We need a new waffle pack, the 4 inch kind: a flat chip tray with a lid. Our customers move bare sensor dies in them between dicing, inspection and bonding. The die is 7.1 x 10.8 x 0.55 mm, and they want at least 60 to a tray. The placing tool can be 0.15 mm off, all told. Afterwards each die must stay within 0.15 mm and 1.5 degrees of its place. The middle 3 x 5.5 mm of its underside may touch nothing, and the machine checks from below with a light beam that a die is there. Figure on 50,000 sets a year.

The machine nest is 101.6 mm square. It takes a base of 101.35 to 101.6 mm with the upper left corner cut at 45 degrees, 5 mm legs. The loading jig has a square boss, 92.5 mm across and 1.5 mm high, that the tray sits over. Loaded trays also get stacked straight on each other. Closed packs stand 25 high under a 220 mm shelf, and a 75 mm square label goes on top, clear of the pack above. The lid must close only one way round. Packs stay level in house, and the shipping packaging holds them shut. An empty set should weigh under 80 g. Surfaces need 10^4 to 10^11 ohms, and each piece should be flat within 0.3 mm. They get washed in deionised water, sometimes with ultrasound, and stored at -20 to 80 C.

We're a normal carrier maker: moulding presses, a thermoforming line, a toolroom with milling and spark erosion, and printers for samples. Outside we can get sheet metal, stampings, springs, turned parts and die-cut foam.

## Design

**What the stack and the nest decide**

The nest leaves almost nothing outside the base. I take 101.4 mm square, so there is 0.1 mm a side in the 101.6 mm nest. A hinged lid would be in the way when trays stack straight on each other. A skirt round the piece below would do for the lid, but not for the tray, whose own base must fit the nest. So everything locates inside the outline.

That gives a flat rail round a raised square deck, with a matching recess underneath. The deck is 92.5 mm square at its root, like the jig's boss, and the recess is 93 mm. One pair of shapes then serves the jig, a tray on a tray, and the lid on a tray. If the lid's top also carries a rim with the deck's outline, closed packs nest too.

I considered a latch. The packs stay level in house and the packaging holds them in transit, so a latch would only add rubbing faces and a jerk on opening. The lid rests by its weight and lifts straight off.

**Heights**

The deck stands 2 mm over its rail and the recess is 1.8 mm deep. The recess ceiling therefore lands on the deck while the rails are still 0.2 mm apart, and tolerances on the rails can't hold the lid off the pockets. Between the recess ceiling and the top of the rail I leave a 1.7 mm neck, so the tray is 1.8 + 1.7 + 2 = 5.5 mm high. The lid has a 2 mm neck and comes to 5.8 mm.

A closed pack is 5.5 + 5.8 - 1.8 = 9.5 mm high, and each further pack adds 7.7 mm. Twenty-five make 9.5 + 24 x 7.7 = 194 mm. At these heights without nesting they would make 25 x 9.5 = 238 mm and miss the shelf.

A set is about 58 cm3 of plastic, or 69 g at 1.2 g/cm3. Seventy silicon dies add about 7 g. The bottom pack carries 24 x 0.076 kg x 9.81 = 18 N, and I design for 20 N. The load runs down the lid's rim into the deck's border, then through the neck to the rail. Spread over 370 mm of neck with a 2 mm lever, that is 0.11 N·mm per mm. With a section modulus of 1.7²/6 = 0.48 mm² the stress is about 0.2 MPa, which is nothing for a moulded plastic. Moulding sets the thicknesses, not strength.

**Holding a die without clamping it**

The pocket floor is 7.3 x 11 mm, so a die can slide 0.1 mm each way. It can turn about 0.2/10.8 rad, or 1 degree. The pocket is 0.65 mm deep, which puts the die's top 0.1 mm below the deck.

The walls lean out at 7 degrees, and the mouth is 7.46 x 11.16 mm. That gives 0.18 mm of room a side for a tool that may be 0.15 mm off. An ordinary 2 degree draft would give only 0.12 mm.

Each pocket has a window of 3.7 x 6.3 mm, leaving ledges 1.8 and 2.35 mm wide. With the die pushed into a corner, the keep-clear area still misses the ledge by at least 0.15 mm. The beam passes through the same window, and wash water drains there. The die is larger than the window, so a tray stacked on top covers the dies below it.

A cover holds a die down only where it lies close. If two pieces each bow 0.3 mm apart, they gape 0.6 mm and a die can rise 0.1 + 0.6 = 0.7 mm, out of its 0.65 mm pocket. So I have the moulds corrected on first shots until tray and lid bow alike. Every deck and recess ceiling is then gauged against a master of its counterpart, and a piece that gapes by more than 0.05 mm is rejected. Any lid or tray that passes then gapes by at most 0.05 + 0.05 = 0.1 mm on any tray, so lids may be swapped. A die lifts 0.2 mm at most and keeps to 0.1 + 0.2 x tan 7° = 0.12 mm and about 1.3 degrees.

Ten columns at 8.95 mm and seven rows at 12.75 mm give 70 pockets. Eight rows would use 8 x 11.16 = 89.3 mm of a deck 92.4 mm across, leaving 3 mm for seven walls and two borders. Eleven columns would fit, but they lose at the gates, as explained below.

**Material and process**

Aluminium would weigh 58 x 2.7 = 157 g. Plain polycarbonate is an insulator. I choose static-dissipative polycarbonate (PC ESD) for both pieces, so charge drains through ledge, deck and rail to an earthed bench.

Milling each tray from sheet fails at the pocket corners. A 1 mm cutter leaves a 0.5 mm radius, and the square corner of a centred die would stand 0.07 mm into it. A much finer cutter is too slow for 3.5 million pockets a year. My corners are 0.13 mm, which spark-eroded tooling can give. Thermoforming won't hold a sharp ledge in a 0.65 mm pocket. At 50,000 sets a year both pieces are injection moulded, with a straight pull and no slides.

**Seventy windows and four gates**

The pockets widen upward and the windows widen downward at 2 degrees. The two mould halves meet at the ledges, where 70 core pins shut off. The pins also keep the tray on the core side, where ejectors push on the rail's underside.

With one edge gate the plastic would run about 113 mm to the far corners, past all those pins. Four pin gates on the deck, at wall crossings two columns and one row in from each corner, cut the longest run to about 42 mm. They need a three-plate tool, which tears them off as it opens.

A torn gate leaves a pip, and a proud pip would lift the lid. Each gate therefore sits in a dish 3 mm across and 0.8 mm deep, with its 1.2 mm pip ending 0.4 mm below the deck. The dishes nick 16 pocket corners, where about 0.3 mm of the 0.65 mm wall remains. With eleven columns in the same width only about 0.14 mm would remain, so I stay at ten.

**The lid**

The panel is 2.6 mm thick and sunk 1.4 mm below a rim about 2 mm wide. The rim carries the next pack and the label stays clear of it. A pin gate in the panel would scar either the label face or the ceiling over the dies. I use an edge gate, 6 x 2.8 mm, in a relief 0.6 mm deep in the rail. Clipping may leave 0.5 mm of stub, still inside the outline.

The panel fills and packs through the 2 mm neck. The neck is short and lies between thicker sections, so I estimate that it freezes with the panel, at about 7 s. First shots must confirm that.

The deck's upper left corner is cut by 2.5 mm, and so is the lid's recess. Turned wrongly, the lid's cut overlaps a full deck corner by about 0.8 mm with all play taken up, and the lid stands proud. The tray's own recess stays square at all four corners, because the jig's boss is square.

**Order of work**

Nothing is bought in. Mould both pieces, cool them flat and clip the lid's gate. Check size, flatness, nesting and resistance, gauge each piece for gap against its master, then wash, dry and bag. The customer loads the tray, stacks any further trays with cut corners matched, and lowers the lid.

**Check against the brief**

- Dies per tray: met, 70.
- Placing error of 0.15 mm: met as drawn, 0.18 mm a side and just under 0.17 mm towards a rounded pocket corner. That leaves under 0.02 mm for errors in pocket size and pitch, so both must be measured on first shots and put right in the mould.
- Die kept in place: met at the drawn sizes with pieces that pass the gap gauge, even if the die lifts to the lid: at most 0.11 mm and 1.2 degrees with flat pieces, 0.12 mm and about 1.3 degrees with the widest gap allowed. Another 0.03 mm of play across the die would reach 1.5 degrees, so before release the moulded pocket width must be checked against the die's cutting tolerance, which the buyer has yet to give. Pieces that are merely flat within 0.3 mm would not meet it. How many pass the gauge is to be tested on first shots.
- Underside clear and visible from below: met.
- Nest: met as drawn, 101.4 mm at the base with a 5 mm corner cut. There is only 0.05 mm to the lower limit, so shrinkage must be measured on first shots and the mould corrected until the base's size, with its spread, stays within the nest's limits.
- Jig boss: met, 0.2 mm a side at the boss's top and more below it.
- Stack of 25: met, 194 mm high, 18 N on the bottom pack.
- Label: met, 87.7 mm of flat panel.
- Lid closes one way: met. Stacked trays are not keyed and are lined up by eye.
- Mass: met, 69 g.
- Resistance: to be tested on moulded pieces.
- Flatness of 0.3 mm: to be tested. The solid rails may sink a little. The gap gauge asks more of the deck and the recess ceilings than this limit does, which may cost longer cooling and more rejects.
- Washing: deionised water suits the material; ultrasound is to be tested. Alkali and strong solvents crack polycarbonate and must be kept out.
- Storage at -20 to 80 C: well below polycarbonate's softening point. Warping under a full stack at 80 C is to be tested, and the gap gauged again afterwards, since the hold on the dies depends on it.
- Volume: 50,000 sets suits one tool for each piece.

design.py (build123d, millimetres) builds the pieces and their assembly, and ends with product, the parts list, where each made piece names the folder of its shop programs. Its other words: bodies: what moves as one, the first standing still; joints: a tree, each at 0 in the pose drawn; after: joints that move first; loose: taken away before the rest moves; order: each copy with the way it comes from, and how far; show: about six seconds of the product at work; carries: the load of its use; yearly: how many are made in a year; spec: the ratings, loads, sizes and flows of such a product.

FILE: design.py
from math import radians, tan

from build123d import *


# Outline and nesting faces, alike on both pieces: 4 inch waffle pack (101.35 to 101.6 square, recess 93)
SIDE = 101.4
INDEX_CUT = 5
STEP = 2  # the tray's deck and the lid's rim, over their rails
DECK = 92.5
DECK_R = 0.5
KEY_CUT = 2.5  # the cut corner of the lid's rim; on the deck and in the lid's recess
RECESS = 93  # takes a deck with 0.25 of play a side
RECESS_DEPTH = STEP - 0.2  # short of the step by both tolerances, so that deck or rim bears first
LEAD_IN_W, LEAD_IN_H = 0.55, 0.7  # steep enough for the lid to slide home by its weight
DRAFT = 2
ROOT_R = 0.3  # inside corners, and the deck's edge that lies in one

# Tray
TRAY_H = 5.5
TRAY_R = 2
COLUMNS, ROWS = 10, 7
PITCH_X, PITCH_Y = 8.95, 12.75
POCKET_W, POCKET_L, POCKET_DEPTH = 7.3, 11, 0.65
POCKET_DRAFT, POCKET_R = 7, 0.13
WINDOW_W, WINDOW_L, WINDOW_R = 3.7, 6.3, 0.5
LEDGE_Z = TRAY_H - POCKET_DEPTH
DIMPLE_D = 3
DIMPLE_DEPTH = 0.8
PIN_GATE_D, PIN_GATE_H = 1.2, 0.4  # the pip where a gate tears off
DIMPLE_SPAN_X, DIMPLE_SPAN_Y = 6 * PITCH_X, 5 * PITCH_Y

# Lid
LID_R = 3
NECK, PANEL_T = 2, 2.6  # the neck between rail and rim packs the panel, and freezes with it
LID_H = RECESS_DEPTH + NECK + STEP
PANEL, PANEL_CUT = 88.3, 1.3
PANEL_Z = RECESS_DEPTH + PANEL_T
EDGE_GATE_W, EDGE_GATE_H, STUB = 6, 2.8, 0.5  # the gate, and the most that clipping leaves of it
RELIEF_W, RELIEF_DEPTH = 12, 0.6  # keeps that stub inside the outline
RELIEF_Y = RELIEF_DEPTH - SIDE / 2

LID_TURN = 90
TRAY_AT = Vector(69.5, 33.5)
TRAY_TURN = -5.5
LEAN, LEAN_WAY = 3.15, 21

SWING_SHUT = 360 + TRAY_TURN - LID_TURN
SWING_CLEAR = SWING_SHUT - 180
LIFT_WAY = Vector(-0.18, -0.18, 1).normalized()
DROP, LIFT = 0.5, 22


def keyed_square(side, cut, radius=0):
    """A square with its upper left corner cut at 45 degrees and the other three rounded."""
    with BuildSketch() as square:
        Rectangle(side, side)
        index = (-side / 2, side / 2)
        if radius:
            fillet(square.vertices().sort_by_distance(index)[1:], radius)
        chamfer(square.vertices().sort_by_distance(index)[0], cut)
    return square.sketch


def nesting_plate(outline, recess, height):
    """Rail and raised deck, with the recess that drops over another deck."""
    with BuildPart() as plate:
        with BuildSketch():
            add(outline)
        extrude(amount=height - STEP, taper=DRAFT)
        with BuildSketch(Plane.XY.offset(height - STEP)):
            add(keyed_square(DECK, KEY_CUT, DECK_R))
        extrude(amount=STEP, taper=DRAFT)
        # Recess, whose ceiling lies on the deck below and shuts its pockets
        with BuildSketch():
            add(recess)
        extrude(amount=RECESS_DEPTH, taper=DRAFT, mode=Mode.SUBTRACT)
        _, ceiling, shoulder, deck = plate.faces().filter_by(Plane.XY).sort_by(Axis.Z)
        fillet(ceiling.edges() + shoulder.inner_wires()[0].edges() + deck.edges(), ROOT_R)
        foot = plate.faces().sort_by(Axis.Z)[0]
        chamfer(foot.inner_wires()[0].edges(), LEAD_IN_W, LEAD_IN_H, reference=foot)
    return plate.part


def pocket():
    """The room for one component, from its ledge: the pocket widens upward and the window downward."""
    with BuildPart() as room:
        with BuildSketch():
            RectangleRounded(POCKET_W, POCKET_L, POCKET_R)
        extrude(amount=POCKET_DEPTH)
        draft(room.faces().group_by(Axis.Z)[1], Plane.XY, -POCKET_DRAFT)
        with BuildSketch():
            RectangleRounded(WINDOW_W, WINDOW_L, WINDOW_R)
        extrude(amount=RECESS_DEPTH - LEDGE_Z)
        draft(room.faces().group_by(Axis.Z)[1], Plane.XY, DRAFT)
    return room.part


def dimple():
    """The dish at a wall crossing, from its lowest point, that keeps the pip of a pin gate below the deck."""
    ball_r = (DIMPLE_D**2 / 4 + DIMPLE_DEPTH**2) / (2 * DIMPLE_DEPTH)
    with BuildPart() as room:
        with Locations((0, 0, ball_r)):
            Sphere(ball_r)
        Cylinder(PIN_GATE_D / 2, 2 * PIN_GATE_H, mode=Mode.SUBTRACT)
    return room.part


def make_tray():
    # Square at all four corners, for the boss of a 4 inch waffle jig and the deck of any make of tray
    with BuildSketch() as recess:
        RectangleRounded(RECESS, RECESS, DECK_R)
    with BuildPart() as tray:
        add(nesting_plate(keyed_square(SIDE, INDEX_CUT, TRAY_R), recess.sketch, TRAY_H))
        with Locations((0, 0, LEDGE_Z)), GridLocations(PITCH_X, PITCH_Y, COLUMNS, ROWS):
            add(pocket(), mode=Mode.SUBTRACT)
        with Locations((0, 0, TRAY_H - DIMPLE_DEPTH)), GridLocations(DIMPLE_SPAN_X, DIMPLE_SPAN_Y, 2, 2):
            add(dimple(), mode=Mode.SUBTRACT)
    return tray.part


def make_lid():
    with BuildSketch() as outline:
        add(keyed_square(SIDE, INDEX_CUT, LID_R))
        with Locations((0, -SIDE / 2)):
            Trapezoid(RELIEF_W, RELIEF_DEPTH, 45, align=(Align.CENTER, Align.MIN), mode=Mode.SUBTRACT)
    with BuildPart() as lid:
        add(nesting_plate(outline.sketch, keyed_square(RECESS, KEY_CUT, DECK_R), LID_H))
        # The sunken label panel leaves a rim, which locates and carries the next pack of a stack
        with BuildPart(mode=Mode.SUBTRACT) as panel:
            with BuildSketch(Plane.XY.offset(PANEL_Z)):
                add(keyed_square(PANEL, PANEL_CUT))
            extrude(amount=LID_H - PANEL_Z)
            draft(panel.faces().group_by(Axis.Z)[1], Plane.XY.offset(PANEL_Z), -DRAFT)
            fillet(panel.edges().group_by(Axis.Z)[0], ROOT_R)
        with BuildSketch(), Locations((0, RELIEF_Y)):
            Rectangle(EDGE_GATE_W, 2 * STUB)
        extrude(amount=EDGE_GATE_H, taper=DRAFT)
    return lid.part


def swing_axis(start, end):
    """The axis of the swing, and the lift along LIFT_WAY, that take the lid from one place to another."""
    moved = Plane(end * start.inverse())
    way = (moved.x_dir - Plane.XY.x_dir).cross(moved.y_dir - Plane.XY.y_dir).normalized()
    lift = moved.origin.dot(way) / LIFT_WAY.dot(way)
    chord = moved.origin - LIFT_WAY * lift
    return Axis((chord + way.cross(chord) / tan(radians(SWING_SHUT / 2))) / 2, way), lift


downhill = Vector(1, 0).rotate(Axis.Z, LEAN_WAY)
toe = Vector(1, 1).rotate(Axis.Z, TRAY_TURN) * (SIDE / 2 - TRAY_R) + downhill * TRAY_R
tray_place = Location(TRAY_AT + toe, downhill.rotate(Axis.Z, 90), LEAN) * Location(-toe, (0, 0, TRAY_TURN))
lid_place = Location((0, 0, 0), (0, 0, LID_TURN))
swing, seated = swing_axis(lid_place, tray_place * Pos(0, 0, TRAY_H - RECESS_DEPTH))

if __name__ == "__main__":
    assembly = Compound(children=[
        tray_place * make_tray(),  # Tray-1
        lid_place * make_lid(),  # Lid-1
    ])

product = {
    "name": "Waffle pack chip tray with lid, 4 inch, 70 pockets",
    "yearly": 50000,
    "pieces": {
        "Tray": {"folder": "tray", "material": "PC ESD", "finish": "#4b4a48 plastic"},
        "Lid": {"folder": "lid", "material": "PC ESD", "finish": "#56595b plastic"},
    },
    "bodies": {"tray": ["Tray-1"], "lid": ["Lid-1"]},
    "joints": [
        {"name": "close", "type": "turn-slide", "on": "tray", "moves": "lid", "loose": True,
         "at": swing.position, "about": swing.direction, "axis": LIFT_WAY,
         "range": [-DROP, LIFT], "after": {"close.turn": SWING_CLEAR, "close.slide": LIFT}},
    ],
    "order": [{"put": ["Lid-1"]}, {"put": ["Tray-1"], "from": [0, 0, 1], "travel": LIFT}],
    "show": [
        {"move": {"close.slide": -DROP}, "seconds": 0.2},
        {"move": {"close.turn": SWING_CLEAR}, "seconds": 1},
        {"move": {"close.slide": LIFT}, "seconds": 0.7},
        {"move": {"close.turn": SWING_SHUT}, "seconds": 1.6},
        {"move": {"close.slide": seated}, "seconds": 1.3},
        {"move": {"close.slide": seated}, "seconds": 1.2},
    ],
    "carries": [{"on": ["Lid-1"], "newtons": 20}, {"on": ["Tray-1"], "newtons": 20}],
    "spec": {
        "mates": [  # the rails, in a machine's nest for the nominal 4 inch size
            ["Tray-1", "waffle 101.6", tray_place.position, tray_place.z_axis.direction],
            ["Lid-1", "waffle 101.6"],
        ],
        "range_c": [-20, 80],  # in storage
        "grams": 69,
    },
}
